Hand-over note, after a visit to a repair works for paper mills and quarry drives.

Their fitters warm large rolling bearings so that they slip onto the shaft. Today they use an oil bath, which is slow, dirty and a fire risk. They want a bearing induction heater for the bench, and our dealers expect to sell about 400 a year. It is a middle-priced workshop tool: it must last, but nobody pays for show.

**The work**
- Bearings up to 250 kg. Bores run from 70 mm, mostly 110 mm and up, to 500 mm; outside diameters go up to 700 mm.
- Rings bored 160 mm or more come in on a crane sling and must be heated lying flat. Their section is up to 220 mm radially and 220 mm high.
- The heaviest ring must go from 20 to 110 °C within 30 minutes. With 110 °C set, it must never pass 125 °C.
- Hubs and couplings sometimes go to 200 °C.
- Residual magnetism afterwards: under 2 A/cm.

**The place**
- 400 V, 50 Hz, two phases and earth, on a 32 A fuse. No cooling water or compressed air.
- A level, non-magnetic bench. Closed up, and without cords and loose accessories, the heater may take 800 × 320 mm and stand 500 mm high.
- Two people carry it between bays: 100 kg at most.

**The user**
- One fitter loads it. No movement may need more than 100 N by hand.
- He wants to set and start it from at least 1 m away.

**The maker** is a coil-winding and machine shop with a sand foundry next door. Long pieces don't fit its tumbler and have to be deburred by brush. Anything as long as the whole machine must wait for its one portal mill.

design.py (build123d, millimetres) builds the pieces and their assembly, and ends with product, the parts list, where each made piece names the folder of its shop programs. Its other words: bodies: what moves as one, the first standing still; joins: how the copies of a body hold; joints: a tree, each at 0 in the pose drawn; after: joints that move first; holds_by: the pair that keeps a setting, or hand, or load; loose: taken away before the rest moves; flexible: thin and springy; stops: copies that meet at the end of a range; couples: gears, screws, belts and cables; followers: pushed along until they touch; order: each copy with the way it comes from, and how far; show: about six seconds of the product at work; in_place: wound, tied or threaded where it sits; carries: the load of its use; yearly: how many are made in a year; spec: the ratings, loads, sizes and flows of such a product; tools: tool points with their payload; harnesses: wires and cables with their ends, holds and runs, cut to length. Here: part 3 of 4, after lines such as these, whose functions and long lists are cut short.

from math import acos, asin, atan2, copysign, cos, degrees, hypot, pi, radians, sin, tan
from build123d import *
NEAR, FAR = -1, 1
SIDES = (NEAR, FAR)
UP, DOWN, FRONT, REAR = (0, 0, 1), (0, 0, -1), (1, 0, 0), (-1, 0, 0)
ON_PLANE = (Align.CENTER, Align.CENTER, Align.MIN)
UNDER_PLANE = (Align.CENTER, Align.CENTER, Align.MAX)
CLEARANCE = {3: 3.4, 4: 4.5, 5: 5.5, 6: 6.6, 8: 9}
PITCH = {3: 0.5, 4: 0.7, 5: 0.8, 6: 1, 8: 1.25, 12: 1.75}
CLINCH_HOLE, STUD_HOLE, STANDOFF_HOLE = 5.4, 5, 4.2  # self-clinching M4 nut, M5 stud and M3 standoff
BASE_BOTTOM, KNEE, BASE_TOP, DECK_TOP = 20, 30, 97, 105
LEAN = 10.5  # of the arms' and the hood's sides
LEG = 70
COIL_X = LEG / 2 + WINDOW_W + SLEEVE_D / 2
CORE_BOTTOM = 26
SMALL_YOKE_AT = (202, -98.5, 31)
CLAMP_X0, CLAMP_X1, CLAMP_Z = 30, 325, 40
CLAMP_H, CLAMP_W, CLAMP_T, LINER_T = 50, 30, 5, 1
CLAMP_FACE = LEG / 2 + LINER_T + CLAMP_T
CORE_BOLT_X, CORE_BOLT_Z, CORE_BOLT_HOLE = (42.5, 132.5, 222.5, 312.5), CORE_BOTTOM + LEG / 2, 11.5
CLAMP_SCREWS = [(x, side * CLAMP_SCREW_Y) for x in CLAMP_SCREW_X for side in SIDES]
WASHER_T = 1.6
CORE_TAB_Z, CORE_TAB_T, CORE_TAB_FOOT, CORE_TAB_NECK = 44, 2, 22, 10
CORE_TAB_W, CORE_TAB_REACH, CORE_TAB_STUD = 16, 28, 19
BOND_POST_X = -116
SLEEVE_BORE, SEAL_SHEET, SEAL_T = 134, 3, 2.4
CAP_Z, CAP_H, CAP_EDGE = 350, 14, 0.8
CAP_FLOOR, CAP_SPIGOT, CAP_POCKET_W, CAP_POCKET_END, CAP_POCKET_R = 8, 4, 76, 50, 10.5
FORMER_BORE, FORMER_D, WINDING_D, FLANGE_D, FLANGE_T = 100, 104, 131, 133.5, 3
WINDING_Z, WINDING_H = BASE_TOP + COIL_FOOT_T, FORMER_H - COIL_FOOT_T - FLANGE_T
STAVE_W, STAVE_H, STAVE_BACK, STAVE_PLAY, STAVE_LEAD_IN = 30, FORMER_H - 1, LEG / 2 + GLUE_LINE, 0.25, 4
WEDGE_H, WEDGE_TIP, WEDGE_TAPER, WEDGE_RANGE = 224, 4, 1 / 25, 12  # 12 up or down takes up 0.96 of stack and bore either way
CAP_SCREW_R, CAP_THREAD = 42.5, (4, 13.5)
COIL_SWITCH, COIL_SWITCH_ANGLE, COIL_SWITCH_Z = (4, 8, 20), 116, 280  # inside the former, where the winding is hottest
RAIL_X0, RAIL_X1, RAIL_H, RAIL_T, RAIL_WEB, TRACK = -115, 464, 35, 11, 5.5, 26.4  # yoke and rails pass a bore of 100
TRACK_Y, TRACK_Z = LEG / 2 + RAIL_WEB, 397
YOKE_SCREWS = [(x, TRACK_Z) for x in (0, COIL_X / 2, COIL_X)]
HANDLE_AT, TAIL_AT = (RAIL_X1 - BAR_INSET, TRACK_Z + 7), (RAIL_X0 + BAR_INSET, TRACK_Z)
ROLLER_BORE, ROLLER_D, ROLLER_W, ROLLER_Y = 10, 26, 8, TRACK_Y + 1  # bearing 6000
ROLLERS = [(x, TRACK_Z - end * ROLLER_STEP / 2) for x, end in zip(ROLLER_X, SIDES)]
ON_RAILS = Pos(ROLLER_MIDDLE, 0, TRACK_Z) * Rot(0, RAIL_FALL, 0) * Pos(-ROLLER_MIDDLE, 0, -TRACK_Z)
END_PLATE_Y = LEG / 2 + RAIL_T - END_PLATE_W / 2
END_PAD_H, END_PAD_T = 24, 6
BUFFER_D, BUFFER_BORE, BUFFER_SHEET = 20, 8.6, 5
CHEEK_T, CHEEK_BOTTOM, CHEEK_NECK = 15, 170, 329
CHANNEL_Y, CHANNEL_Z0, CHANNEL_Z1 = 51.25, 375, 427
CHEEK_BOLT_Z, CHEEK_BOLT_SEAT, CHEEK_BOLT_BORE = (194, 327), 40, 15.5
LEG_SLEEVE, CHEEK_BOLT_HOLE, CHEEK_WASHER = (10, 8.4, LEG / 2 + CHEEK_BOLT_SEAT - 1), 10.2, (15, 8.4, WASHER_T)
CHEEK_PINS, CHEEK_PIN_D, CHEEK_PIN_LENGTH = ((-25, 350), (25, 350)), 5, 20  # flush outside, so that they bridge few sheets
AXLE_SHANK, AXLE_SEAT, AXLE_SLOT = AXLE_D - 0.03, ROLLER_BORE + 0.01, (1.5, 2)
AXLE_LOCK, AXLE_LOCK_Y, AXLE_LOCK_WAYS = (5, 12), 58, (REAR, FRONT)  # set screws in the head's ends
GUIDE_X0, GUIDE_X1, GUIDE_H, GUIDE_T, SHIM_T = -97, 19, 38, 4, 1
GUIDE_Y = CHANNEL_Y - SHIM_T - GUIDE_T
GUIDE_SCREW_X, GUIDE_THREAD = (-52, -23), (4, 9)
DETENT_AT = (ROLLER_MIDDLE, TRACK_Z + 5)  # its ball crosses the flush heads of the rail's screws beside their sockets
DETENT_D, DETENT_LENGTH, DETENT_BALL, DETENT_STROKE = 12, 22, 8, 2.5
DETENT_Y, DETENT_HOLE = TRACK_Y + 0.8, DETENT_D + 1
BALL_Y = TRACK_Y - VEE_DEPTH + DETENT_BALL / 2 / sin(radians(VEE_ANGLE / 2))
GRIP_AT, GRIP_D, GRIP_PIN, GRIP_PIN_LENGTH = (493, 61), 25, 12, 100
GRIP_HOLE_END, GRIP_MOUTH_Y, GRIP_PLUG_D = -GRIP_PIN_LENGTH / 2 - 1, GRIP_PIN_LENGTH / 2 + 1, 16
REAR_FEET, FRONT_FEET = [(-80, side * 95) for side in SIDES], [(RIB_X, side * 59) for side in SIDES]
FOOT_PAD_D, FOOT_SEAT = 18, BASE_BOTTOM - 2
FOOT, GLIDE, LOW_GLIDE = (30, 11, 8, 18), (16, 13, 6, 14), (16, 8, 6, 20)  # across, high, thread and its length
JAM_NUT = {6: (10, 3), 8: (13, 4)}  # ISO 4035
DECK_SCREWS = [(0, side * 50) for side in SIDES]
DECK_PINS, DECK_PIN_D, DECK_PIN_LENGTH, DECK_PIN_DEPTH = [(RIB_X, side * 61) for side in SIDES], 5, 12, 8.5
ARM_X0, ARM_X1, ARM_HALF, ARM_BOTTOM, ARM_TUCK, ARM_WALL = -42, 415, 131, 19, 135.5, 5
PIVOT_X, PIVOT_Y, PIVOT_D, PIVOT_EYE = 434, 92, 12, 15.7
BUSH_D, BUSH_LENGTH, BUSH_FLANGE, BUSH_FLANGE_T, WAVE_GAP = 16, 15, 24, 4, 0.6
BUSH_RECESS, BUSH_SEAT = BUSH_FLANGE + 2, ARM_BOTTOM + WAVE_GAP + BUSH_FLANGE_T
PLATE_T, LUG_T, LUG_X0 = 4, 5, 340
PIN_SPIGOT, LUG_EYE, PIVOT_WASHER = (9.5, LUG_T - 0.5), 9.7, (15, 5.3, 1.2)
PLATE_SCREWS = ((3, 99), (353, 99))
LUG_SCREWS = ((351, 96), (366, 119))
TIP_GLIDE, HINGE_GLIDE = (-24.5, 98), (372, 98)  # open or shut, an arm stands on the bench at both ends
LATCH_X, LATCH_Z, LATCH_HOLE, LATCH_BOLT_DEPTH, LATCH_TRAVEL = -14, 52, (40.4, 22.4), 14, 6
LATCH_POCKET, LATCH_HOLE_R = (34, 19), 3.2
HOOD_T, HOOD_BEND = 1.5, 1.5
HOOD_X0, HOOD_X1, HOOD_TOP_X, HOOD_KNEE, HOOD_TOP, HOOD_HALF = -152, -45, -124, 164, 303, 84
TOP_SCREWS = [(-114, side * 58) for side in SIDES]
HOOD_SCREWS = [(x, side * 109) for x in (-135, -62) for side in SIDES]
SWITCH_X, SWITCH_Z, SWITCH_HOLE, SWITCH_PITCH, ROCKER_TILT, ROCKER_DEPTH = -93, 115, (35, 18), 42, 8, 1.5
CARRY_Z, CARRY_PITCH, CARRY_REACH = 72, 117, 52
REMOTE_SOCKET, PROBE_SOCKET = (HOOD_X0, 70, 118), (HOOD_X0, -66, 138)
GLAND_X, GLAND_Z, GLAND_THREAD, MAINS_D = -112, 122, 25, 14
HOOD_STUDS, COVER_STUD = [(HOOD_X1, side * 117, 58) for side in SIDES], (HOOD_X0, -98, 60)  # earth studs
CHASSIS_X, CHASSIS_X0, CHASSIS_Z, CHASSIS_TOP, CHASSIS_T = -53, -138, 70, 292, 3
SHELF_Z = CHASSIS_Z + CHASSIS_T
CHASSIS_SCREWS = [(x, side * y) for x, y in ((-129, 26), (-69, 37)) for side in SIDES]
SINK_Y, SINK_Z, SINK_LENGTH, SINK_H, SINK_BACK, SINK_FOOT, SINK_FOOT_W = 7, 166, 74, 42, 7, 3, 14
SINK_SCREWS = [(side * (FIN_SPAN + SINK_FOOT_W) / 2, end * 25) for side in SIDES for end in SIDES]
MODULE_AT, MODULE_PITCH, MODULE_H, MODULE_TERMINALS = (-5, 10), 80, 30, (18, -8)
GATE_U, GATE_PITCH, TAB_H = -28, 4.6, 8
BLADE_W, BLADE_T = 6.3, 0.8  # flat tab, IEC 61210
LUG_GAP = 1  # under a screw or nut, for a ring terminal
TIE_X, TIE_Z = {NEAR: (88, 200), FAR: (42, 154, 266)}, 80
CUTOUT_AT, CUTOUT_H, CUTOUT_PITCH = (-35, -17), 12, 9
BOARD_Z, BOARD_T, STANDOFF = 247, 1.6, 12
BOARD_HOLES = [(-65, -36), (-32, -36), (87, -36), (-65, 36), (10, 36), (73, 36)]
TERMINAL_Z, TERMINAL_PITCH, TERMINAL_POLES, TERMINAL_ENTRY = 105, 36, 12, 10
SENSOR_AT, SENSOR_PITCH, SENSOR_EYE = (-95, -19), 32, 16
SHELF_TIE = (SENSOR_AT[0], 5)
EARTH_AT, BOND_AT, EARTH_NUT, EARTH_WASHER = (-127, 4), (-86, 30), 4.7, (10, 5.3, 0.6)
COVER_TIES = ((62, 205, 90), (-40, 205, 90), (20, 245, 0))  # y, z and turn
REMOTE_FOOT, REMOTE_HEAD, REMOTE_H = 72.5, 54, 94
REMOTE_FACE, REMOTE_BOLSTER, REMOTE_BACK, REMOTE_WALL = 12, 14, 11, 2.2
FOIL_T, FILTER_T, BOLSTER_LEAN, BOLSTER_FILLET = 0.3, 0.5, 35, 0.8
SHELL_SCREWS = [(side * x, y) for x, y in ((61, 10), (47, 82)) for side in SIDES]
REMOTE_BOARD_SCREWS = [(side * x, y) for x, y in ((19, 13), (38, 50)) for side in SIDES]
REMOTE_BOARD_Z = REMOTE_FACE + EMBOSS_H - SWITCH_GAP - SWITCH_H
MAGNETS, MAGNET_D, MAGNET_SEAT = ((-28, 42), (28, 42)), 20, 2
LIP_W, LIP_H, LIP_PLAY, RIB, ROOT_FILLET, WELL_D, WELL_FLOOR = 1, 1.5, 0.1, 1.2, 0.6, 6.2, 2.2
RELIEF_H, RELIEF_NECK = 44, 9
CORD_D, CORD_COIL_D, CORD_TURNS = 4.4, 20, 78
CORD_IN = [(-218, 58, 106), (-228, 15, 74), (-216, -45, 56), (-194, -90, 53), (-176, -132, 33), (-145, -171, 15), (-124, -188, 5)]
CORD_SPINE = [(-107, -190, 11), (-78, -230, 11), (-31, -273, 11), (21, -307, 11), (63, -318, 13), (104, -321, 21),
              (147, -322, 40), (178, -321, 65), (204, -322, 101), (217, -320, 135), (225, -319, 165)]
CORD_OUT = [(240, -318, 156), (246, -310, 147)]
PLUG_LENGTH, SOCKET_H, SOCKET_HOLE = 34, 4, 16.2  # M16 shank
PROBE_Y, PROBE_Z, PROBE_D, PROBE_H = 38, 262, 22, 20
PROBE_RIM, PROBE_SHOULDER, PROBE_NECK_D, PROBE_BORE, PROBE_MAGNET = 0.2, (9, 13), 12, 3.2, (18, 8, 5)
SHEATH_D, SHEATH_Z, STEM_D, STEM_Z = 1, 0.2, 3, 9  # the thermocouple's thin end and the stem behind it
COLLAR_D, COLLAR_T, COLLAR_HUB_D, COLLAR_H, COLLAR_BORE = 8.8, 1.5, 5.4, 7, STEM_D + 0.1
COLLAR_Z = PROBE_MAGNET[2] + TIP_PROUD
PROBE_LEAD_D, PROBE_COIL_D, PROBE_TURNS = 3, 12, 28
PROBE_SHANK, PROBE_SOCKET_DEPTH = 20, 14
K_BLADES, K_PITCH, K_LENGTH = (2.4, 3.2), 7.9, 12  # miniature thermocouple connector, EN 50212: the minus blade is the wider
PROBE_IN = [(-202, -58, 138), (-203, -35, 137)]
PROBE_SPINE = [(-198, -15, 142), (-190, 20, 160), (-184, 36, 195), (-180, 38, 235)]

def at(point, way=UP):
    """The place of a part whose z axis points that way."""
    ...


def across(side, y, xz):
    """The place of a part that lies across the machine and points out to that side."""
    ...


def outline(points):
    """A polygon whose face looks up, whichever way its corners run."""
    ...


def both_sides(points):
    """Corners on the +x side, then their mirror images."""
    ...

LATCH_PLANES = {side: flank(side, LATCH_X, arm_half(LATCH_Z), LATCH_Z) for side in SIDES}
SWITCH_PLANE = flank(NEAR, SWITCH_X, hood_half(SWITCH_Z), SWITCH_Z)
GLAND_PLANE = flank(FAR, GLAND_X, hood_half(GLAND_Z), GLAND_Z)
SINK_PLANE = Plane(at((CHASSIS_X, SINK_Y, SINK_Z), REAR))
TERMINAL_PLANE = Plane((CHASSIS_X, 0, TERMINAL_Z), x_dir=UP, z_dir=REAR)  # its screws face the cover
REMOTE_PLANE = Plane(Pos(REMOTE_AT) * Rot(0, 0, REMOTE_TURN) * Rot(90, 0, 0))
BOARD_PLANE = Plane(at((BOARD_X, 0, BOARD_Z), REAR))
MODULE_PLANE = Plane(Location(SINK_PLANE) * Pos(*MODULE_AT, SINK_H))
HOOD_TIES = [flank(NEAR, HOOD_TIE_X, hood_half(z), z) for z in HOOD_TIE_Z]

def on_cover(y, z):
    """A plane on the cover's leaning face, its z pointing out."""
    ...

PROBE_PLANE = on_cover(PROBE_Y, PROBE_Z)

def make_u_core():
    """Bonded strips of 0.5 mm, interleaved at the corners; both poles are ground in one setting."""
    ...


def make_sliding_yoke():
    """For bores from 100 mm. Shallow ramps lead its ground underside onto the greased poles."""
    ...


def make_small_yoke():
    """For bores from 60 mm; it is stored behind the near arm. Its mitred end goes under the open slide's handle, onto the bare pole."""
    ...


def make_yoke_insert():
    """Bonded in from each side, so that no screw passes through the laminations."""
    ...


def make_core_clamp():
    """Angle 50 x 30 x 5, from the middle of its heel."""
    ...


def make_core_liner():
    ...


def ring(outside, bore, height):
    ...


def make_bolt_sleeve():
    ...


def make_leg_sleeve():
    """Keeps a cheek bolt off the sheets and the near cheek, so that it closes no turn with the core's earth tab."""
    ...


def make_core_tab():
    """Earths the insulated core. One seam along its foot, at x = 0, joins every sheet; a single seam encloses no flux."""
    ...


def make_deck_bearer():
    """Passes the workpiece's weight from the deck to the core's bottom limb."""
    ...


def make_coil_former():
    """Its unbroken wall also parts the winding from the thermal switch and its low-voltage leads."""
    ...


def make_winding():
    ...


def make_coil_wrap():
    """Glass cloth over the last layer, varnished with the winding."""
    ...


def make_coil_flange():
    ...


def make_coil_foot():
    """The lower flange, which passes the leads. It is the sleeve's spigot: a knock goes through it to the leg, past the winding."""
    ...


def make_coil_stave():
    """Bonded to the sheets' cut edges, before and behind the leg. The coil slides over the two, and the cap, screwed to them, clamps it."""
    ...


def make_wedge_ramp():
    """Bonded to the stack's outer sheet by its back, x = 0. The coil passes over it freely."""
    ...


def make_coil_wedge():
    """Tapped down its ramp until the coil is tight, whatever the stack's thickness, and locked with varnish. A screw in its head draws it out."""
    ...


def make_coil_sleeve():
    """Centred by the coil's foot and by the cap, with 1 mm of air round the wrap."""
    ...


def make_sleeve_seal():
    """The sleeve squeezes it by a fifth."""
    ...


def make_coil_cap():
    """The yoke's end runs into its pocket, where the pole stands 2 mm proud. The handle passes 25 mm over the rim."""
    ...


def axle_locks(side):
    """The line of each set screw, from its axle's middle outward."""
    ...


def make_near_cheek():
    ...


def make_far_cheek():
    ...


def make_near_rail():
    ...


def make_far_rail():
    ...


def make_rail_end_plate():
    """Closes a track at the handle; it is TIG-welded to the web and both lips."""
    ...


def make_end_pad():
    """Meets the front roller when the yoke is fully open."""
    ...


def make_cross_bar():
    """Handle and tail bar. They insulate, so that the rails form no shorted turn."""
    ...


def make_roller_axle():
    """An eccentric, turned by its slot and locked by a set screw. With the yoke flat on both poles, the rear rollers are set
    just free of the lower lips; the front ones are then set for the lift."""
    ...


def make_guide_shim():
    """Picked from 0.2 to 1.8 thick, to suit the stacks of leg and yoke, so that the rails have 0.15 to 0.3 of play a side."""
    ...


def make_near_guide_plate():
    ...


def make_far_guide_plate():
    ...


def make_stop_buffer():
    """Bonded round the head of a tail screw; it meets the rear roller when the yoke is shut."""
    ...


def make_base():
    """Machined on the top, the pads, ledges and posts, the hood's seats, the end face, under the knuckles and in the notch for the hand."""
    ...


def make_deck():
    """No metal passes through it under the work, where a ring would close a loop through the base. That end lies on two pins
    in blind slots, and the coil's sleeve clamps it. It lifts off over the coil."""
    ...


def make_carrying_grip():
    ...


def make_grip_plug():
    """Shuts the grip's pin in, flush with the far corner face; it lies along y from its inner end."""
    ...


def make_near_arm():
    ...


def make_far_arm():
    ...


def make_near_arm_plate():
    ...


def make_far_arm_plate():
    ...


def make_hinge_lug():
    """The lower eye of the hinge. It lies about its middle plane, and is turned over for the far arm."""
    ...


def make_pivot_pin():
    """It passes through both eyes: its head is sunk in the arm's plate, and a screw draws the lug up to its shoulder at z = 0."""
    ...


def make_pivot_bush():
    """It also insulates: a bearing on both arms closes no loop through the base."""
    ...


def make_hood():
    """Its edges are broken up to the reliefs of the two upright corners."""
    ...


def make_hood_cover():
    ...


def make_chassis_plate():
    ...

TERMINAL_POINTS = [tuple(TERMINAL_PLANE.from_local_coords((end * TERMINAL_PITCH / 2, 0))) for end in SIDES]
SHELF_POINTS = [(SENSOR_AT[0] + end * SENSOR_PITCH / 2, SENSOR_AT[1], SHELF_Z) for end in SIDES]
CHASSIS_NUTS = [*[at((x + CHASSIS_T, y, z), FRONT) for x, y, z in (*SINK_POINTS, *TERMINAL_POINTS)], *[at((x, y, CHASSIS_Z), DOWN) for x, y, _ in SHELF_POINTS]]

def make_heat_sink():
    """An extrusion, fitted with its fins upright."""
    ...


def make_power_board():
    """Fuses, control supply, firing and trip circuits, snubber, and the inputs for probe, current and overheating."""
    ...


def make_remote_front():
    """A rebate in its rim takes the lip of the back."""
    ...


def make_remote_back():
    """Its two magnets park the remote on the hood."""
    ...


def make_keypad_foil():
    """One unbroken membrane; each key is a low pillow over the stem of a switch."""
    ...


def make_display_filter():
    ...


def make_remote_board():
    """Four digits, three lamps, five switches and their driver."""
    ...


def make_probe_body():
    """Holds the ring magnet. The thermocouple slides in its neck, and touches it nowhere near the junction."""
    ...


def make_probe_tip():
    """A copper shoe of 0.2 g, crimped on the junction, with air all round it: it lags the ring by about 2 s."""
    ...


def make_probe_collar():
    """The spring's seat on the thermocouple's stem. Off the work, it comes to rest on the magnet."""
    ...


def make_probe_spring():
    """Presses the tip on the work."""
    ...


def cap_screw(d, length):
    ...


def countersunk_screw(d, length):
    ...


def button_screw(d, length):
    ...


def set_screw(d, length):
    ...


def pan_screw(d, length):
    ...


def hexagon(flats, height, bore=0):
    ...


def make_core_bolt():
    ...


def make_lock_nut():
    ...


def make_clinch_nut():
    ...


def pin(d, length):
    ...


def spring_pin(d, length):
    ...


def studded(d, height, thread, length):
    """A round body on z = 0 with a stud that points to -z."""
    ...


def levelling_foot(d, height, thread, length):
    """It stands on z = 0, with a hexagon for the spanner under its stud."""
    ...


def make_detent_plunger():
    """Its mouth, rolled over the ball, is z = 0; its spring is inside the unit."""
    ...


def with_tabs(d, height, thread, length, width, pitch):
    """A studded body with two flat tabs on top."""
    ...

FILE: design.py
def make_latch_housing():
    """Goes into the arm's wall from inside; the wall's face is z = 0."""
    with BuildPart() as housing:
        with BuildSketch():
            RectangleRounded(LATCH_HOLE[0] - 0.2, LATCH_HOLE[1] - 0.2, 3.2)
        extrude(amount=-19.5)
        with Locations((0, 0, -ARM_WALL * cos(radians(LEAN)))):
            Box(30, LATCH_HOLE[1] + 5, 2, align=UNDER_PLANE)
        with Locations((1, 0, 0)):
            Box(*LATCH_POCKET, 18.4, align=UNDER_PLANE, mode=Mode.SUBTRACT)
        with Locations(at((-18, 0, -LATCH_BOLT_DEPTH), REAR)):
            Hole(4.1, 4)
    return housing.part


def make_latch_bezel():
    with BuildPart() as bezel:
        with BuildSketch():
            RectangleRounded(46.5, 27.5, 1)
            with Locations((1, 0)):
                Rectangle(*LATCH_POCKET, mode=Mode.SUBTRACT)
        extrude(amount=1.2)
    return bezel.part


def make_latch_slider():
    """A finger well with a bevelled bolt; its spring is inside the unit."""
    with BuildPart() as slider:
        with Locations((1 - LATCH_TRAVEL / 2, 0, -18.3)):
            Box(LATCH_POCKET[0] - LATCH_TRAVEL, LATCH_POCKET[1] - 0.2, 18.8, align=ON_PLANE)
        with BuildSketch(Plane.XZ):
            add(outline([(-14.5, 1), (-14.5, -14), (5, -14), (7, 1)]))
        extrude(amount=8.2, both=True, mode=Mode.SUBTRACT)
        with Locations(at((-16, 0, -LATCH_BOLT_DEPTH), REAR)):
            Cylinder(4, 14, align=ON_PLANE)
        with BuildSketch(Plane.XZ):
            add(outline([(-30, 1.5 - LATCH_BOLT_DEPTH), (-30, -4.5 - LATCH_BOLT_DEPTH), (-25, -4.5 - LATCH_BOLT_DEPTH)]))
        extrude(amount=5, both=True, mode=Mode.SUBTRACT)
    return slider.part


BREAKER_TERMINALS = [(x, y, -49.5) for x in (17, -17) for y in (0, 19)]  # line, line, load, load; their screws face the cover
BREAKER_SIZE, BREAKER_RISE = (50.8, 38.2, 42), 9.5
BREAKER_TOP = BREAKER_RISE + BREAKER_SIZE[1] / 2
BREAKER_TABS = [(0, BREAKER_TOP, z) for z in (-22, -34)]  # on the load side of each pole
TRIP_LEADS = (-19, BREAKER_TOP, -9)


def make_main_switch():
    """Two-pole rocker circuit breaker with screw clamps and a trip coil; the panel's face is z = 0."""
    floor = ROCKER_DEPTH + 3 * cos(radians(ROCKER_TILT)) + 14 * sin(radians(ROCKER_TILT))
    with BuildPart() as body:
        with Locations((0, BREAKER_RISE, -HOOD_T)):
            Box(*BREAKER_SIZE, align=UNDER_PLANE)
        with Locations([at(point, (0, 1, 0)) for point in BREAKER_TABS]):
            Box(BLADE_W, BLADE_T, TAB_H, align=ON_PLANE)
        with Locations((0, 0, -HOOD_T)):
            Box(SWITCH_HOLE[0] - 0.4, SWITCH_HOLE[1] - 0.4, HOOD_T + 0.5, align=ON_PLANE)
            with GridLocations(SWITCH_PITCH, 0, 2, 1):
                Hole(1.5, 6)
        with Locations((0, 0, -floor)):
            Box(31, 15, 10, align=ON_PLANE, mode=Mode.SUBTRACT)
        with Locations(across(FAR, 0, (0, -ROCKER_DEPTH))):
            Cylinder(1.3, 17, mode=Mode.SUBTRACT)
        with Locations([at(point, DOWN) for point in BREAKER_TERMINALS]):
            Box(11, 11, 7, align=UNDER_PLANE)
            Hole(3, 4)
        with Locations([at((x - 5.5, y, z + 3), REAR) for x, y, z in BREAKER_TERMINALS]):
            Hole(2.5, 1.5)
    return body.part


def make_switch_rocker():
    with BuildPart() as rocker:
        with BuildSketch(Plane.XZ):
            add(outline([(-14, -3), (14, -3), (14, 4.5), (0, 2.5), (-14, 4.5)]))
        extrude(amount=7.4, both=True)
        with Locations(across(FAR, 0, (0, 0))):
            Cylinder(1.25, 16.8)
    return rocker.part


def make_carrying_handle():
    """A bow handle with counterbored holes; it stands on z = 0."""
    with BuildPart() as handle:
        with BuildLine(Plane.XZ) as bow:
            FilletPolyline(*both_sides([(CARRY_PITCH / 2, 0), (CARRY_PITCH / 2, CARRY_REACH - 9)]), radius=18)
        with BuildSketch():
            with Locations((CARRY_PITCH / 2, 0)):
                RectangleRounded(18, 24, 7)
        sweep(path=bow.wire())
        with Locations((0, 0, CARRY_REACH)), GridLocations(CARRY_PITCH, 0, 2, 1):
            CounterBoreHole(4.25, 6.75, CARRY_REACH - 15)
    return handle.part


def make_remote_socket():
    """A round push-in socket with an M16 x 1.5 shank; the panel's face is z = 0."""
    with BuildPart() as socket:
        add(hexagon(19, SOCKET_H))
        Cylinder(8, 12, align=UNDER_PLANE)
        with Locations((0, 0, SOCKET_H)):
            Hole(6.03, 10)
    return socket.part


def make_remote_plug():
    """A moulded push-in plug; z = 0 is the socket's mouth."""
    with BuildPart() as plug:
        with BuildSketch(Plane.XZ):
            add(outline([(0, -8), (6, -8), (6, 0), (7.5, 0), (7.5, 9), (6.5, 9), (6.5, 10), (7.2, 10), (7, 21), (3.6, PLUG_LENGTH), (0, PLUG_LENGTH)]))
        revolve(axis=Axis.Z)
    return plug.part


def k_blades(play=0.0):
    with BuildPart() as blades:
        for end, width in zip(SIDES, K_BLADES):
            with Locations((end * K_PITCH / 2, 0)):
                Box(width + play, BLADE_T, K_LENGTH + 3 * play, align=UNDER_PLANE)
    return blades.part


def make_probe_socket():
    """Two slots of unlike width, where spring contacts of the couple's own alloys grip the blades; the panel's face is z = 0."""
    with BuildPart() as socket:
        add(studded(PROBE_SHANK + 5, SOCKET_H, PROBE_SHANK, PROBE_SOCKET_DEPTH))
        with Locations((0, 0, SOCKET_H)):
            add(k_blades(0.2), mode=Mode.SUBTRACT)
    return socket.part


def make_probe_plug():
    """A flat plug with a moulded boot; z = 0 is the socket's mouth."""
    with BuildPart() as plug:
        with BuildSketch():
            RectangleRounded(16, 8, 2)
        extrude(amount=20)
        with Locations((0, 0, 20)):
            Cone(3.6, 2.4, PLUG_LENGTH - 20, align=ON_PLANE)
        add(k_blades())
    return plug.part


def make_bend_relief():
    """Moulded onto the cord. Its neck lies between the remote's shells, whose top is z = 0."""
    with BuildPart() as relief:
        with BuildSketch(Plane.XZ):
            add(outline([(0, -5), (6, -5), (6, -2.5), (RELIEF_NECK / 2, -2.5), (RELIEF_NECK / 2, 0), (6.5, 0), (6.5, 12), (4.2, 14), (3, RELIEF_H), (0, RELIEF_H)]))
            for rib in range(6):
                with Locations((4 - 0.3 * rib, 17 + 5 * rib)):
                    RectangleRounded(4, 2.6, 0.9)
        revolve(axis=Axis.Z)
        add(hexagon(13.5, 5))
    return relief.part


def coiled_cord(d, coil_d, turns, lead_in, spine, lead_out, ways):
    """A cord that runs through lead_in, winds round the spine and leaves through lead_out; ways are its directions at the two ends."""
    steps = 8
    axis = Edge.make_spline([Vector(p) for p in spine])
    spoke, coil = Vector(lead_in[-1]) - Vector(spine[0]), []
    for k in range(int(turns * steps) + 1):
        place, ahead = axis @ (k / turns / steps), axis % (k / turns / steps)
        spoke = (spoke - ahead * spoke.dot(ahead)).normalized()
        coil.append(place + (spoke * cos(2 * pi * k / steps) + ahead.cross(spoke) * sin(2 * pi * k / steps)) * (coil_d - d) / 2)
    line = Edge.make_spline([*map(Vector, lead_in), *coil, *map(Vector, lead_out)], tangents=[Vector(way) for way in ways], scale=False)
    parts = int(turns)
    with BuildPart() as cord:
        with BuildSketch(Plane(lead_in[0], z_dir=ways[0])):
            Circle(d / 2)
        sweep(path=Wire([line.trim(k / parts, (k + 1) / parts) for k in range(parts)]))
    return cord.part


def plug_tail(socket):
    return Vector(socket) + Vector(REAR) * (SOCKET_H + PLUG_LENGTH)


def make_remote_cord():
    end = REMOTE_PLANE.from_local_coords((0, REMOTE_H + RELIEF_H))
    return coiled_cord(CORD_D, CORD_COIL_D, CORD_TURNS, [plug_tail(REMOTE_SOCKET), *CORD_IN], CORD_SPINE, [*CORD_OUT, end], (REAR, DOWN))


def make_probe_lead():
    tip, neck, bow = (PROBE_PLANE.offset(PROBE_H + z).origin for z in (0, 6, 18))
    lead_out = [bow + Vector(-3, 0, -18), bow + Vector(3, 0, -3), neck, tip]
    return coiled_cord(PROBE_LEAD_D, PROBE_COIL_D, PROBE_TURNS, [plug_tail(PROBE_SOCKET), *PROBE_IN], PROBE_SPINE, lead_out, (REAR, -PROBE_PLANE.z_dir))


def make_thermocouple():
    """A thin mineral-insulated sheath on the stem that joins it to its lead."""
    with BuildPart() as couple:
        with Locations((0, 0, SHEATH_Z)):
            Cylinder(SHEATH_D / 2, STEM_Z, align=ON_PLANE)
        with Locations((0, 0, STEM_Z)):
            add(pin(STEM_D, PROBE_H - STEM_Z))
    return couple.part


def make_mains_gland():
    with BuildPart() as gland:
        Cylinder(GLAND_THREAD / 2, 9, align=UNDER_PLANE)
        Cylinder(14, 28, align=ON_PLANE)
        fillet(gland.edges().sort_by(Axis.Z)[-1], 5)
        with Locations((0, 0, 0), (0, 0, 11), (0, 0, 16)):
            add(hexagon(30, 5))
        Hole(MAINS_D / 2)
    return gland.part


def make_thyristor_module():
    with BuildPart() as module:
        Box(93, 20, 6, align=ON_PLANE)
        Box(68, 20, MODULE_H - 3, align=ON_PLANE)
        with Locations([(x, 0) for x in MODULE_TERMINALS]):
            Box(13, 14, MODULE_H, align=ON_PLANE)
        with Locations([(x, 0, MODULE_H) for x in MODULE_TERMINALS]):
            Hole(2.5, 9)
        with Locations((GATE_U, 0, MODULE_H - 3)), GridLocations(0, GATE_PITCH, 1, 4):  # gate and cathode tabs
            Box(2.8, 0.8, TAB_H, align=ON_PLANE)
        with GridLocations(MODULE_PITCH, 0, 2, 1):
            Hole(CLEARANCE[5] / 2)
    return module.part


def make_tie_mount():
    with BuildPart() as mount:
        Box(19, 19, 1.5, align=ON_PLANE)
        Box(10, 6, 5, align=ON_PLANE)
        with Locations((0, 0, 1.5)):
            Box(5.5, 6, 2, align=ON_PLANE, mode=Mode.SUBTRACT)
    return mount.part


def make_terminal_block():
    with BuildPart() as block:
        Box(TERMINAL_PITCH + 9, 12, 3, align=ON_PLANE)
        Box(26, 24, 22, align=ON_PLANE)
        with GridLocations(TERMINAL_PITCH, 0, 2, 1):
            Hole(CLEARANCE[4] / 2)
        with Locations([across(side, 12, (pole * TERMINAL_POLES / 2, TERMINAL_ENTRY)) for side in SIDES for pole in SIDES]):
            Hole(3, 4)
        with Locations((0, 0, 22)), GridLocations(TERMINAL_POLES, 12, 2, 2):
            Hole(2.75, 5)
    return block.part


def make_current_transformer():
    with BuildPart() as body:
        Box(SENSOR_PITCH + 9, 12, 3, align=ON_PLANE)
        Box(23, 12, SENSOR_EYE, align=ON_PLANE)
        with Locations(across(FAR, 0, (0, SENSOR_EYE))):
            Cylinder(11.5, 12)
            Hole(5)
        with GridLocations(SENSOR_PITCH, 0, 2, 1):
            Hole(CLEARANCE[4] / 2)
    return body.part


# ---------------------------------------------------------------- assembly

ROLLER_PLACES = [(side, xz) for side in SIDES for xz in ROLLERS]
COIL_SWITCH_R = FORMER_BORE / 2 * cos(asin(COIL_SWITCH[1] / FORMER_BORE)) - COIL_SWITCH[0] / 2
COIL_SWITCH_PLANE = Plane(Pos(COIL_X, 0, COIL_SWITCH_Z) * Rot(0, 0, COIL_SWITCH_ANGLE) * Pos(COIL_SWITCH_R, 0))
PIVOTS = [(PIVOT_X, side * PIVOT_Y) for side in SIDES]
EARTH_STUDS = [*[(at((*xy, CHASSIS_Z)), CHASSIS_T) for xy in (EARTH_AT, BOND_AT)],
               *[(at(stud, REAR), HOOD_T) for stud in HOOD_STUDS], (at(COVER_STUD, FRONT), HOOD_T), (at((-LEG / 2 - CORE_TAB_STUD, 0, CORE_TAB_Z)), CORE_TAB_T)]

if __name__ == "__main__":
    remote, sink, switch = Location(REMOTE_PLANE), Location(SINK_PLANE), Location(SWITCH_PLANE)
    board, module, probe = Location(BOARD_PLANE), Location(MODULE_PLANE), Location(PROBE_PLANE)
    clamp, liner, bolt_sleeve, core_bolt, lock_nut = make_core_clamp(), make_core_liner(), make_bolt_sleeve(), make_core_bolt(), make_lock_nut()
    stave, ramp, wedge = make_coil_stave(), make_wedge_ramp(), make_coil_wedge()
    insert, cross_bar, axle, buffer = make_yoke_insert(), make_cross_bar(), make_roller_axle(), make_stop_buffer()
    lug, pivot_pin, bush, latch_housing, latch_slider = make_hinge_lug(), make_pivot_pin(), make_pivot_bush(), make_latch_housing(), make_latch_slider()
    shim, washer, clinch_nut, tie_mount = make_guide_shim(), ring(16, 8.4, WASHER_T), make_clinch_nut(), make_tie_mount()
    assembly = Compound(children=[
        Pos() * make_base(),  # Base-1
        *[Pos(x, y) * levelling_foot(*FOOT) for x, y in (*REAR_FEET, *FRONT_FEET)],  # Foot
        *[at((x, y, FOOT_SEAT), DOWN) * hexagon(*JAM_NUT[8], 8) for x, y in (*REAR_FEET, *FRONT_FEET)],  # Foot nut

        across(FAR, 0, GRIP_AT) * make_carrying_grip(),  # Carrying grip-1
        across(FAR, -GRIP_PIN_LENGTH / 2, GRIP_AT) * pin(GRIP_PIN, GRIP_PIN_LENGTH),  # Grip pin-1
        Pos(GRIP_AT[0], GRIP_MOUTH_Y, GRIP_AT[1]) * make_grip_plug(),  # Grip plug-1
        Pos() * make_u_core(),  # U-core-1
        *[across(side, LEG / 2, (COIL_X / 2, CORE_BOLT_Z)) * liner for side in SIDES],  # Core liner
        *[Pos(COIL_X / 2, side * (LEG / 2 + LINER_T), CLAMP_Z) * Rot(0, 0, 90 - 90 * side) * clamp for side in SIDES],  # Core clamp
        *[across(FAR, 0.5 - CLAMP_FACE, (x, CORE_BOLT_Z)) * bolt_sleeve for x in CORE_BOLT_X],  # Bolt sleeve
        *[across(side, CLAMP_FACE, (x, CORE_BOLT_Z)) * washer for side in SIDES for x in CORE_BOLT_X],  # Insulating washer
        *[across(side, CLAMP_FACE + WASHER_T, (x, CORE_BOLT_Z)) * washer for side in SIDES for x in CORE_BOLT_X],  # Core washer
        *[across(NEAR, CLAMP_FACE + 2 * WASHER_T, (x, CORE_BOLT_Z)) * core_bolt for x in CORE_BOLT_X],  # Core bolt
        *[across(FAR, CLAMP_FACE + 2 * WASHER_T, (x, CORE_BOLT_Z)) * lock_nut for x in CORE_BOLT_X],  # Core nut
        *[Pos(x, y, CLAMP_Z + CLAMP_T) * washer for x, y in CLAMP_SCREWS],  # Clamp washer
        *[Pos(x, y, CLAMP_Z + CLAMP_T + WASHER_T) * cap_screw(8, 25) for x, y in CLAMP_SCREWS],  # Clamp screw
        Pos(-LEG / 2, 0, CORE_TAB_Z) * make_core_tab(),  # Core tab-1
        Pos(BOND_POST_X, 0, CLAMP_Z + LUG_GAP + EARTH_WASHER[2]) * cap_screw(5, 12),  # Bond screw-1
        Pos(COIL_X / 2, 0, CORE_BOTTOM + LEG) * make_deck_bearer(),  # Deck bearer-1
        *[across(side, CLAMP_FACE, (x, TIE_Z)) * tie_mount for side in SIDES for x in TIE_X[side]],  # Tie mount
        Pos() * make_deck(),  # Deck-1
        *[Pos(x, y, DECK_TOP) * countersunk_screw(5, 16) for x, y in DECK_SCREWS],  # Deck screw
        *[Pos(x, y, BASE_TOP - DECK_PIN_DEPTH) * spring_pin(DECK_PIN_D, DECK_PIN_LENGTH) for x, y in DECK_PINS],  # Deck pin
        Pos(COIL_X, 0, BASE_TOP) * make_coil_former(),  # Coil former-1
        Pos(COIL_X, 0, BASE_TOP) * make_coil_foot(),  # Coil foot-1
        Pos(COIL_X, 0, WINDING_Z + WINDING_H) * make_coil_flange(),  # Coil flange-1
        Pos(COIL_X, 0, WINDING_Z) * make_winding(),  # Winding-1
        Pos(COIL_X, 0, WINDING_Z) * make_coil_wrap(),  # Coil wrap-1
        Location(COIL_SWITCH_PLANE) * Box(*COIL_SWITCH, align=ON_PLANE),  # Coil thermal switch-1
        *[Pos(COIL_X, 0, BASE_TOP) * Rot(0, 0, turn) * stave for turn in (0, 180)],  # Coil stave
        *[Pos(COIL_X, side * STAVE_BACK, BASE_TOP) * Rot(0, 0, side * 90) * ramp for side in SIDES],  # Wedge ramp
        *[Pos(COIL_X, side * STAVE_PLAY, BASE_TOP + WEDGE_RANGE) * Rot(0, 0, side * 90) * wedge for side in SIDES],  # Coil wedge
        Pos(COIL_X, 0, DECK_TOP) * make_sleeve_seal(),  # Sleeve seal-1
        Pos(COIL_X, 0, DECK_TOP + SEAL_T) * make_coil_sleeve(),  # Coil sleeve-1
        Pos(COIL_X, 0, CAP_Z) * make_coil_cap(),  # Coil cap-1
        *[Pos(COIL_X + end * CAP_SCREW_R, 0, CAP_Z + CAP_FLOOR) * countersunk_screw(4, 25) for end in SIDES],  # Cap screw
        *[across(FAR, 0.5 - CHEEK_BOLT_SEAT, (0, z)) * make_leg_sleeve() for z in CHEEK_BOLT_Z],  # Leg sleeve
        Pos() * make_near_cheek(),  # Near cheek-1
        Pos() * make_far_cheek(),  # Far cheek-1
        *[across(NEAR, CHEEK_BOLT_SEAT, (0, z)) * ring(*CHEEK_WASHER) for z in CHEEK_BOLT_Z],  # Cheek washer
        *[across(NEAR, CHEEK_BOLT_SEAT + WASHER_T, (0, z)) * cap_screw(8, 90) for z in CHEEK_BOLT_Z],  # Cheek bolt
        *[across(side, LEG / 2 + CHEEK_T - CHEEK_PIN_LENGTH, xz) * spring_pin(CHEEK_PIN_D, CHEEK_PIN_LENGTH) for side in SIDES for xz in CHEEK_PINS],  # Cheek pin
        *[across(FAR, y, (0, TRACK_Z)) * shim for y in (-CHANNEL_Y, CHANNEL_Y - SHIM_T)],  # Guide shim
        Pos() * make_near_guide_plate(),  # Near guide plate-1
        Pos() * make_far_guide_plate(),  # Far guide plate-1
        *[across(-side, -GUIDE_Y, (x, TRACK_Z)) * countersunk_screw(4, 12) for side in SIDES for x in GUIDE_SCREW_X],  # Guide screw
        *[across(side, ROLLER_Y, xz) * axle for side, xz in ROLLER_PLACES],  # Roller axle
        *[line * Pos(0, 0, AXLE_SHANK / 2 + AXLE_LOCK[1]) * set_screw(*AXLE_LOCK) for side in SIDES for line in axle_locks(side)],  # Axle set screw
        *[across(side, ROLLER_Y, xz) * ring(15.1, ROLLER_BORE, ROLLER_W) for side, xz in ROLLER_PLACES],  # Roller inner ring
        *[across(side, ROLLER_Y, xz) * ring(ROLLER_D, 15.2, ROLLER_W) for side, xz in ROLLER_PLACES],  # Roller
        across(FAR, DETENT_Y, DETENT_AT) * make_detent_plunger(),  # Detent plunger-1
        across(FAR, BALL_Y, DETENT_AT) * Sphere(DETENT_BALL / 2),  # Detent ball-1
        Pos() * make_sliding_yoke(),  # Sliding yoke-1
        *[ON_RAILS * across(side, LEG / 2, xz) * insert for side in SIDES for xz in YOKE_SCREWS],  # Yoke insert
        ON_RAILS * make_near_rail(),  # Near rail-1
        ON_RAILS * make_far_rail(),  # Far rail-1
        *[ON_RAILS * across(FAR, 0, xz) * cross_bar for xz in (HANDLE_AT, TAIL_AT)],  # Cross bar
        *[ON_RAILS * across(side, TRACK_Y, xz) * countersunk_screw(6, 20) for side in SIDES for xz in YOKE_SCREWS],  # Rail screw
        *[ON_RAILS * across(side, TRACK_Y, HANDLE_AT) * countersunk_screw(5, 16) for side in SIDES],  # Bar screw
        *[ON_RAILS * across(side, TRACK_Y, TAIL_AT) * buffer for side in SIDES],  # Stop buffer
        *[ON_RAILS * across(side, TRACK_Y, TAIL_AT) * cap_screw(5, 16) for side in SIDES],  # Tail screw
        *[ON_RAILS * at((RAIL_X1, side * END_PLATE_Y, TRACK_Z), FRONT) * make_rail_end_plate() for side in SIDES],  # Rail end plate
        *[ON_RAILS * across(side, LEG / 2 + RAIL_T - BUFFER_SHEET, (RAIL_X1 - END_PAD_T / 2, TRACK_Z)) * make_end_pad() for side in SIDES],  # End pad
        Pos(SMALL_YOKE_AT) * make_small_yoke(),  # Small yoke-1
        Pos() * make_near_arm(),  # Near arm-1
        Pos() * make_far_arm(),  # Far arm-1
        Pos() * make_near_arm_plate(),  # Near arm plate-1
        Pos() * make_far_arm_plate(),  # Far arm plate-1
        *[Pos(x, side * y, DECK_TOP) * countersunk_screw(5, 10) for side in SIDES for x, y in PLATE_SCREWS],  # Plate screw
        *[at((0, 0, ARM_BOTTOM - LUG_T / 2), way) * lug for way in (UP, DOWN)],  # Hinge lug
        *[at((x, side * y, ARM_BOTTOM - LUG_T), DOWN) * button_screw(5, 12) for side in SIDES for x, y in LUG_SCREWS],  # Lug screw
        *[Pos(x, y, ARM_BOTTOM) * pivot_pin for x, y in PIVOTS],  # Pivot pin
        *[at((x, y, ARM_BOTTOM - LUG_T), DOWN) * ring(*PIVOT_WASHER) for x, y in PIVOTS],  # Pivot washer
        *[at((x, y, ARM_BOTTOM - LUG_T - PIVOT_WASHER[2]), DOWN) * button_screw(5, 12) for x, y in PIVOTS],  # Pivot screw
        *[at((x, y, z), way) * bush for z, way in ((BASE_TOP, UP), (BUSH_SEAT, DOWN)) for x, y in PIVOTS],  # Pivot bush
        *[Pos(x, y, ARM_BOTTOM) * ring(BUSH_FLANGE - 2, PIVOT_D + 0.2, WAVE_GAP + 0.2) for x, y in PIVOTS],  # Wave washer
        *[Pos(TIP_GLIDE[0], side * TIP_GLIDE[1]) * levelling_foot(*GLIDE) for side in SIDES],  # Arm glide
        *[Pos(HINGE_GLIDE[0], side * HINGE_GLIDE[1]) * levelling_foot(*LOW_GLIDE) for side in SIDES],  # Hinge glide
        *[at((x, side * y, z), DOWN) * hexagon(*JAM_NUT[6], 6) for side in SIDES for (x, y), z in ((TIP_GLIDE, ARM_BOTTOM), (HINGE_GLIDE, ARM_BOTTOM - LUG_T))],  # Glide nut
        *[Location(plane) * latch_housing for plane in LATCH_PLANES.values()],  # Latch housing
        *[Location(plane) * make_latch_bezel() for plane in LATCH_PLANES.values()],  # Latch bezel
        *[Location(plane) * latch_slider for plane in LATCH_PLANES.values()],  # Latch slider
        Pos() * make_chassis_plate(),  # Chassis plate-1
        *[place * clinch_nut for place in CHASSIS_NUTS],  # Chassis nut
        *[Pos(x, y, SHELF_Z) * cap_screw(5, 12) for x, y in CHASSIS_SCREWS],  # Chassis screw
        sink * make_heat_sink(),  # Heat sink-1
        *[sink * Pos(u, v, SINK_FOOT) * button_screw(4, 8) for u, v in SINK_SCREWS],  # Sink screw
        module * make_thyristor_module(),  # Thyristor module-1
        *[module * Pos(end * MODULE_PITCH / 2, 0, 6) * cap_screw(5, 12) for end in SIDES],  # Module screw
        *[module * Pos(u, 0, MODULE_H + LUG_GAP) * pan_screw(5, 8) for u in MODULE_TERMINALS],  # Terminal screw
        sink * Pos(*CUTOUT_AT, SINK_H) * with_tabs(16, CUTOUT_H, 4, 6, 4.8, CUTOUT_PITCH),  # Sink thermal switch-1
        *[board * Pos(u, v, -STANDOFF) * ring(STANDOFF_HOLE, 3, STANDOFF) for u, v in BOARD_HOLES],  # Standoff
        board * make_power_board(),  # Power board-1
        *[board * Pos(u, v, BOARD_T) * pan_screw(3, 6) for u, v in BOARD_HOLES],  # Board screw
        Location(TERMINAL_PLANE) * make_terminal_block(),  # Terminal block-1
        *[at(point, REAR) * Pos(0, 0, 3) * button_screw(4, 8) for point in TERMINAL_POINTS],  # Block screw
        Pos(*SENSOR_AT, SHELF_Z) * make_current_transformer(),  # Current transformer-1
        *[Pos(point) * Pos(0, 0, 3) * button_screw(4, 8) for point in SHELF_POINTS],  # Shelf screw
        *[place * pin(5, 12) for place, _ in EARTH_STUDS],  # Earth stud
        *[place * Pos(0, 0, sheet + LUG_GAP + EARTH_WASHER[2]) * hexagon(8, EARTH_NUT, 5) for place, sheet in EARTH_STUDS],  # Earth nut
        *[place * Pos(0, 0, sheet + LUG_GAP) * ring(*EARTH_WASHER) for place, sheet in EARTH_STUDS],  # Earth washer
        Pos(BOND_POST_X, 0, CLAMP_Z + LUG_GAP) * ring(*EARTH_WASHER),  # Earth washer-7
        Pos() * make_hood(),  # Hood-1
        *[Pos(x, y, KNEE + HOOD_T) * cap_screw(5, 10) for x, y in HOOD_SCREWS],  # Hood screw
        *[at((x, y, HOOD_TOP - 2 * HOOD_T), DOWN) * clinch_nut for x, y in TOP_SCREWS],  # Clinch nut
        switch * make_main_switch(),  # Main switch-1
        switch * Pos(0, 0, -ROCKER_DEPTH) * Rot(0, ROCKER_TILT, 0) * make_switch_rocker(),  # Switch rocker-1
        *[switch * Pos(end * SWITCH_PITCH / 2, 0) * pan_screw(3, 6) for end in SIDES],  # Switch screw
        Location(GLAND_PLANE) * make_mains_gland(),  # Mains gland-1
        Location(GLAND_PLANE) * at((0, 0, -HOOD_T), DOWN) * hexagon(32, 6, GLAND_THREAD),  # Gland nut-1
        Pos() * make_hood_cover(),  # Hood cover-1
        *[Location(on_cover(y, z)) * at((0, 0, -HOOD_T), DOWN) * Rot(0, 0, turn) * tie_mount for y, z, turn in COVER_TIES],  # Tie mount
        Pos(*SHELF_TIE, SHELF_Z) * Rot(0, 0, 90) * tie_mount,  # Tie mount-9
        *[Location(plane) * at((0, 0, -HOOD_T), DOWN) * Rot(0, 0, 90) * tie_mount for plane in HOOD_TIES],  # Tie mount
        *[Pos(x, y, HOOD_TOP) * button_screw(4, 8) for x, y in TOP_SCREWS],  # Cover screw
        at((HOOD_X0, 0, CARRY_Z), REAR) * make_carrying_handle(),  # Carrying handle-1
        *[at((HOOD_X0 - 15, side * CARRY_PITCH / 2, CARRY_Z), REAR) * cap_screw(8, 30) for side in SIDES],  # Handle screw
        at(REMOTE_SOCKET, REAR) * make_remote_socket(),  # Socket-1
        at(REMOTE_SOCKET, FRONT) * Pos(0, 0, HOOD_T) * hexagon(19, 3, 16),  # Socket nut-1
        at(PROBE_SOCKET, REAR) * make_probe_socket(),  # Probe socket-1
        at(PROBE_SOCKET, FRONT) * Pos(0, 0, HOOD_T) * hexagon(24, 5, PROBE_SHANK),  # Probe socket nut-1
        at(REMOTE_SOCKET, REAR) * Pos(0, 0, SOCKET_H) * make_remote_plug(),  # Remote plug-1
        Pos() * make_remote_cord(),  # Remote cord-1
        remote * across(FAR, REMOTE_H, (0, 0)) * make_bend_relief(),  # Bend relief-1
        remote * make_remote_front(),  # Remote front-1
        remote * make_remote_back(),  # Remote back-1
        remote * Pos(0, 0, REMOTE_FACE) * make_keypad_foil(),  # Keypad foil-1
        remote * Pos(0, 0, REMOTE_FACE - FILTER_T) * make_display_filter(),  # Display filter-1
        remote * Pos(0, 0, REMOTE_BOARD_Z - BOARD_T) * make_remote_board(),  # Remote board-1
        *[remote * at((x, y, REMOTE_BOARD_Z - BOARD_T), DOWN) * pan_screw(2.2, 6.5) for x, y in REMOTE_BOARD_SCREWS],  # Remote board screw
        *[remote * at((x, y, -WELL_FLOOR), DOWN) * pan_screw(2.9, 9.5) for x, y in SHELL_SCREWS],  # Shell screw
        *[remote * Pos(x, y, REMOTE_WALL - REMOTE_BACK) * pin(MAGNET_D, 3) for x, y in MAGNETS],  # Remote magnet
        at(PROBE_SOCKET, REAR) * Pos(0, 0, SOCKET_H) * make_probe_plug(),  # Probe plug-1
        Pos() * make_probe_lead(),  # Probe lead-1
        probe * make_thermocouple(),  # Thermocouple-1
        probe * make_probe_tip(),  # Probe tip-1
        probe * Pos(0, 0, COLLAR_Z) * make_probe_collar(),  # Probe collar-1
        probe * Pos(0, 0, COLLAR_Z + COLLAR_T) * make_probe_spring(),  # Probe spring-1
        probe * make_probe_body(),  # Probe body-1
        probe * ring(*PROBE_MAGNET),  # Probe magnet-1
    ])


# ---------------------------------------------------------------- product

GREY, BLACK, CORE_BLACK = "#cfd0d2 paint", "#1f2022 paint", "#38393b paint"
LAMINATION, CAST, LAMINATE, CLASS_F = "electrical steel M400-50A", "aluminium A356", "G10 laminate", "GPO-3 laminate"
MADE = {
    "U-core": (LAMINATION, CORE_BLACK),
    "Sliding yoke": (LAMINATION, "#4b4c4e paint"),
    "Small yoke": (LAMINATION, "#4b4c4e paint"),
    "Yoke insert": ("stainless steel 303", "stainless steel"),
    "Core clamp": ("aluminium 6061-T6", "aluminium"),
    "Core liner": (LAMINATE, "#b9c48f plastic"),
    "Bolt sleeve": (LAMINATE, "#b9c48f plastic"),
    "Core tab": ("steel DC01", CORE_BLACK),
    "Deck bearer": (LAMINATE, "#b9c48f plastic"),
    "Coil former": ("filament-wound GRP", "#b9c48f plastic"),
    "Coil flange": (CLASS_F, "#a8352b plastic"),
    "Coil wedge": ("pultruded GRP", "#b9c48f plastic"),
    "Winding": ("copper winding", "copper"),
    "Coil wrap": ("insulation winding", "#d9c9a0 plastic"),
    "Coil sleeve": ("filament-wound GRP", GREY),
    "Sleeve seal": ("silicone", "black rubber"),
    "Coil cap": (CLASS_F, GREY),
    "Near cheek": (CAST, BLACK),
    "Far cheek": (CAST, BLACK),
    "Near guide plate": ("acetal (POM)", "black plastic"),
    "Far guide plate": ("acetal (POM)", "black plastic"),
    "Guide shim": ("stainless steel 304", "stainless steel"),
    "Roller axle": ("alloy steel 42CrMo4", "zinc steel"),
    "Near rail": ("steel C45", "blackened steel"),
    "Far rail": ("steel C45", "blackened steel"),
    "Rail end plate": ("mild steel S235", "blackened steel"),
    "End pad": ("rubber PU", "black rubber"),
    "Cross bar": (LAMINATE, "black plastic"),
    "Stop buffer": ("rubber PU", "black rubber"),
    "Base": (CAST, GREY),
    "Deck": ("PPS-GF40", "#1f2022 plastic"),
    "Carrying grip": ("aluminium 6061-T6", CORE_BLACK),
    "Near arm": (CAST, GREY),
    "Far arm": (CAST, GREY),
    "Near arm plate": ("stainless steel 304", BLACK),
    "Far arm plate": ("stainless steel 304", BLACK),
    "Hinge lug": ("structural steel S355", BLACK),
    "Pivot pin": ("stainless steel 303", "blackened steel"),
    "Pivot bush": ("PEEK", "black plastic"),
    "Hood": ("steel DC01", GREY),
    "Hood cover": ("steel DC01", GREY),
    "Chassis plate": ("aluminium 5052-H32", "aluminium"),
    "Heat sink": ("aluminium 6063-T6", "black anodised"),
    "Power board": ("FR4", "green plastic"),
    "Remote front": ("ABS", "#bfc0c2 plastic"),
    "Remote back": ("ABS", "#bfc0c2 plastic"),
    "Keypad foil": ("PC", "#333436 plastic"),
    "Display filter": ("PC", "#c8200f plastic"),
    "Remote board": ("FR4", "green plastic"),
    "Probe body": ("stainless steel 303", "stainless steel"),
    "Leg sleeve": (LAMINATE, "#b9c48f plastic"),
    "Grip plug": ("aluminium 6061-T6", GREY),
    "Coil foot": (CLASS_F, "#a8352b plastic"),
    "Coil stave": ("pultruded GRP", "#b9c48f plastic"),
    "Wedge ramp": ("pultruded GRP", "#b9c48f plastic"),
    "Probe tip": ("copper", "nickel"),
    "Probe collar": ("stainless steel 303", "stainless steel"),
    "Probe spring": ("stainless steel 304", "stainless steel"),
}
GRADES = {"Coil sleeve": {"grade": "silicone resin and silicone paint, 250 C"}}  # it stands in the hot bore
# The machine hums: screws of cheeks, slide, arms and core clamps are set with medium thread lock
STANDARD = {
    "Grip pin": "ISO2338 12x100", "Foot nut": "ISO4035 M8", "Glide nut": "ISO4035 M6",
    "Core bolt": "ISO4017 M8x100", "Core nut": "ISO7040 M8", "Core washer": "ISO7089 M8",
    "Clamp screw": "ISO4762 M8x25", "Clamp washer": "ISO7089 M8", "Bond screw": "ISO4762 M5x12",
    "Cheek bolt": "ISO4762 M8x90", "Handle screw": "ISO4762 M8x30",
    "Chassis screw": "ISO4762 M5x12", "Module screw": "ISO4762 M5x12", "Hood screw": "ISO4762 M5x10",
    "Cap screw": "ISO10642 M4x25", "Guide screw": "ISO10642 M4x12", "Lug screw": "ISO7380 M5x12", "Pivot screw": "ISO7380 M5x12",
    "Sink screw": "ISO7380 M4x8", "Shelf screw": "ISO7380 M4x8", "Block screw": "ISO7380 M4x8", "Cover screw": "ISO7380 M4x8",
    "Terminal screw": "ISO7045 M5x8", "Board screw": "ISO7045 M3x6", "Switch screw": "ISO7045 M3x6",
    "Remote board screw": "TAPPING 2.2x6.5", "Shell screw": "TAPPING 2.9x9.5", "Remote magnet": "MAGNET 20x3",
    "Standoff": "STANDOFF M3x12", "Clinch nut": "CLINCH M4", "Earth stud": "STUD M5x12", "Earth nut": "ISO4032 M5",
    "Chassis nut": "CLINCH M4",
    "Roller": "BEARING 6000", "Roller inner ring": "BEARING 6000",
}
BLACKENED = {"Deck screw": "ISO10642 M5x16", "Plate screw": "ISO10642 M5x10", "Axle set screw": "ISO4026 M5x12",
             "Bar screw": "ISO10642 M5x16", "Rail screw": "ISO10642 M6x20", "Tail screw": "ISO4762 M5x16"}
LATCH = "flush slide latch with return spring 46 x 27"
BREAKER = "two-pole rocker switch with circuit breaker 480 V 30 A, with shunt trip coil 12 V DC 48 ohm on leads, insulated for 4 kV"
REMOTE_CORD = "coiled cord 4 x 0.25 mm2 with moulded push-in plug and bend relief"
PROBE_LEAD = "type K thermocouple, 1 mm sheath with insulated junction, with coiled lead and polarised miniature flat-pin plug"
DETENT = "ball spring plunger M12 x 22, ball 8, stroke 2.5, 43 to 80 N, with hexagon socket and thread lock"


def made(name):
    material, finish = MADE[name]
    return {"folder": name.lower().replace(" ", "_").replace("-", "_"), "material": material, "finish": finish, **GRADES.get(name, {})}


def bought(name, material, finish, grams, *threads):
    return {"bought": name, "material": material, "finish": finish, "grams": grams, "threads": list(threads)}


def thread(male, d, z0, z1, xy=(0, 0), pitch=None):
    return {"male": male, "d": d, "pitch": pitch or PITCH[d], "from": [*xy, z0], "to": [*xy, z1]}


def stud(_, height, d, length):
    return thread(True, d, height, height + length)


def copies(name, last, first=1):
    return [f"{name}-{k}" for k in range(first, last + 1)]


def of_side(name, side, each=1):
    """The copies on one side, where the near ones are numbered first."""
    return copies(name, each) if side == NEAR else copies(name, 2 * each, each + 1)


def put(names, way=None, travel=30):
    names = [names] if isinstance(names, str) else names
    return {"put": names, "from": list(way), "travel": travel} if way else {"put": names}


def with_nut(foot, nut):
    """The lock nut is run onto the stud, and the two are screwed in from below."""
    return [{"group": foot, "steps": [put(foot), put(nut, UP, 20)]}, put(f"@{foot}", DOWN, 20)]


def earth_point(k, way):
    return [put(name, way, 15) for name in (f"Earth washer-{k}", f"Earth nut-{k}")]


CLAMP_TIES = {NEAR: copies("Tie mount", 2), FAR: copies("Tie mount", 5, 3)}
COVER_MOUNTS, HOOD_MOUNTS = copies("Tie mount", 8, 6), copies("Tie mount", 11, 10)
HAND = {NEAR: "Near", FAR: "Far"}
OUT = {side: (0, side, 0) for side in SIDES}
FACE, BACK = tuple(REMOTE_PLANE.z_dir), tuple(-REMOTE_PLANE.z_dir)


def welded_rail(side):
    return {"group": f"{HAND[side]} rail", "steps": [put(f"{HAND[side]} rail-1"), put(of_side("Rail end plate", side), FRONT)]}


def ring_on_stud(k, out):
    """The terminal lies on bare sheet, under a serrated washer and a nut."""
    place, sheet = EARTH_STUDS[k - 1]
    return {"on": f"Earth stud-{k}", "by": "ring M5", "at": tuple(Plane(place).offset(sheet).origin), "out": out, "row": tuple(Plane(place).z_dir)}


def earth_bond(name, after, start, way, end, mm2=2.5):
    """One wire with a terminal of its own at each end; way is its free length and the points that it passes."""
    return {"name": name, "after": after, "ends": {"start": start, "end": end}, "runs": [["start", *way, "end"]], "wires": [["PE", "start.1", "end.1", f"{mm2} mm2 green-yellow"]]}


def in_block(pole, side):
    return {"on": "Terminal block-1", "by": "ferrule", "at": (CHASSIS_X - TERMINAL_ENTRY, 12 * side, TERMINAL_Z + pole * TERMINAL_POLES / 2), "out": OUT[side]}


def in_breaker(k):
    """The line clamps get their feeds on the bench. The load clamps lie nearest the cover, and are tightened in place."""
    return {"on": "Main switch-1", "by": "ferrule", "at": tuple(SWITCH_PLANE.from_local_coords(BREAKER_TERMINALS[k])), "out": tuple(-SWITCH_PLANE.z_dir),
            "after": "Main switch-1" if k < 2 else "Switch screw-1"}


def on_module(k):
    return {"on": "Thyristor module-1", "by": "ring M5", "at": tuple(MODULE_PLANE.from_local_coords((MODULE_TERMINALS[k], 0, MODULE_H))), "out": DOWN, "row": REAR}
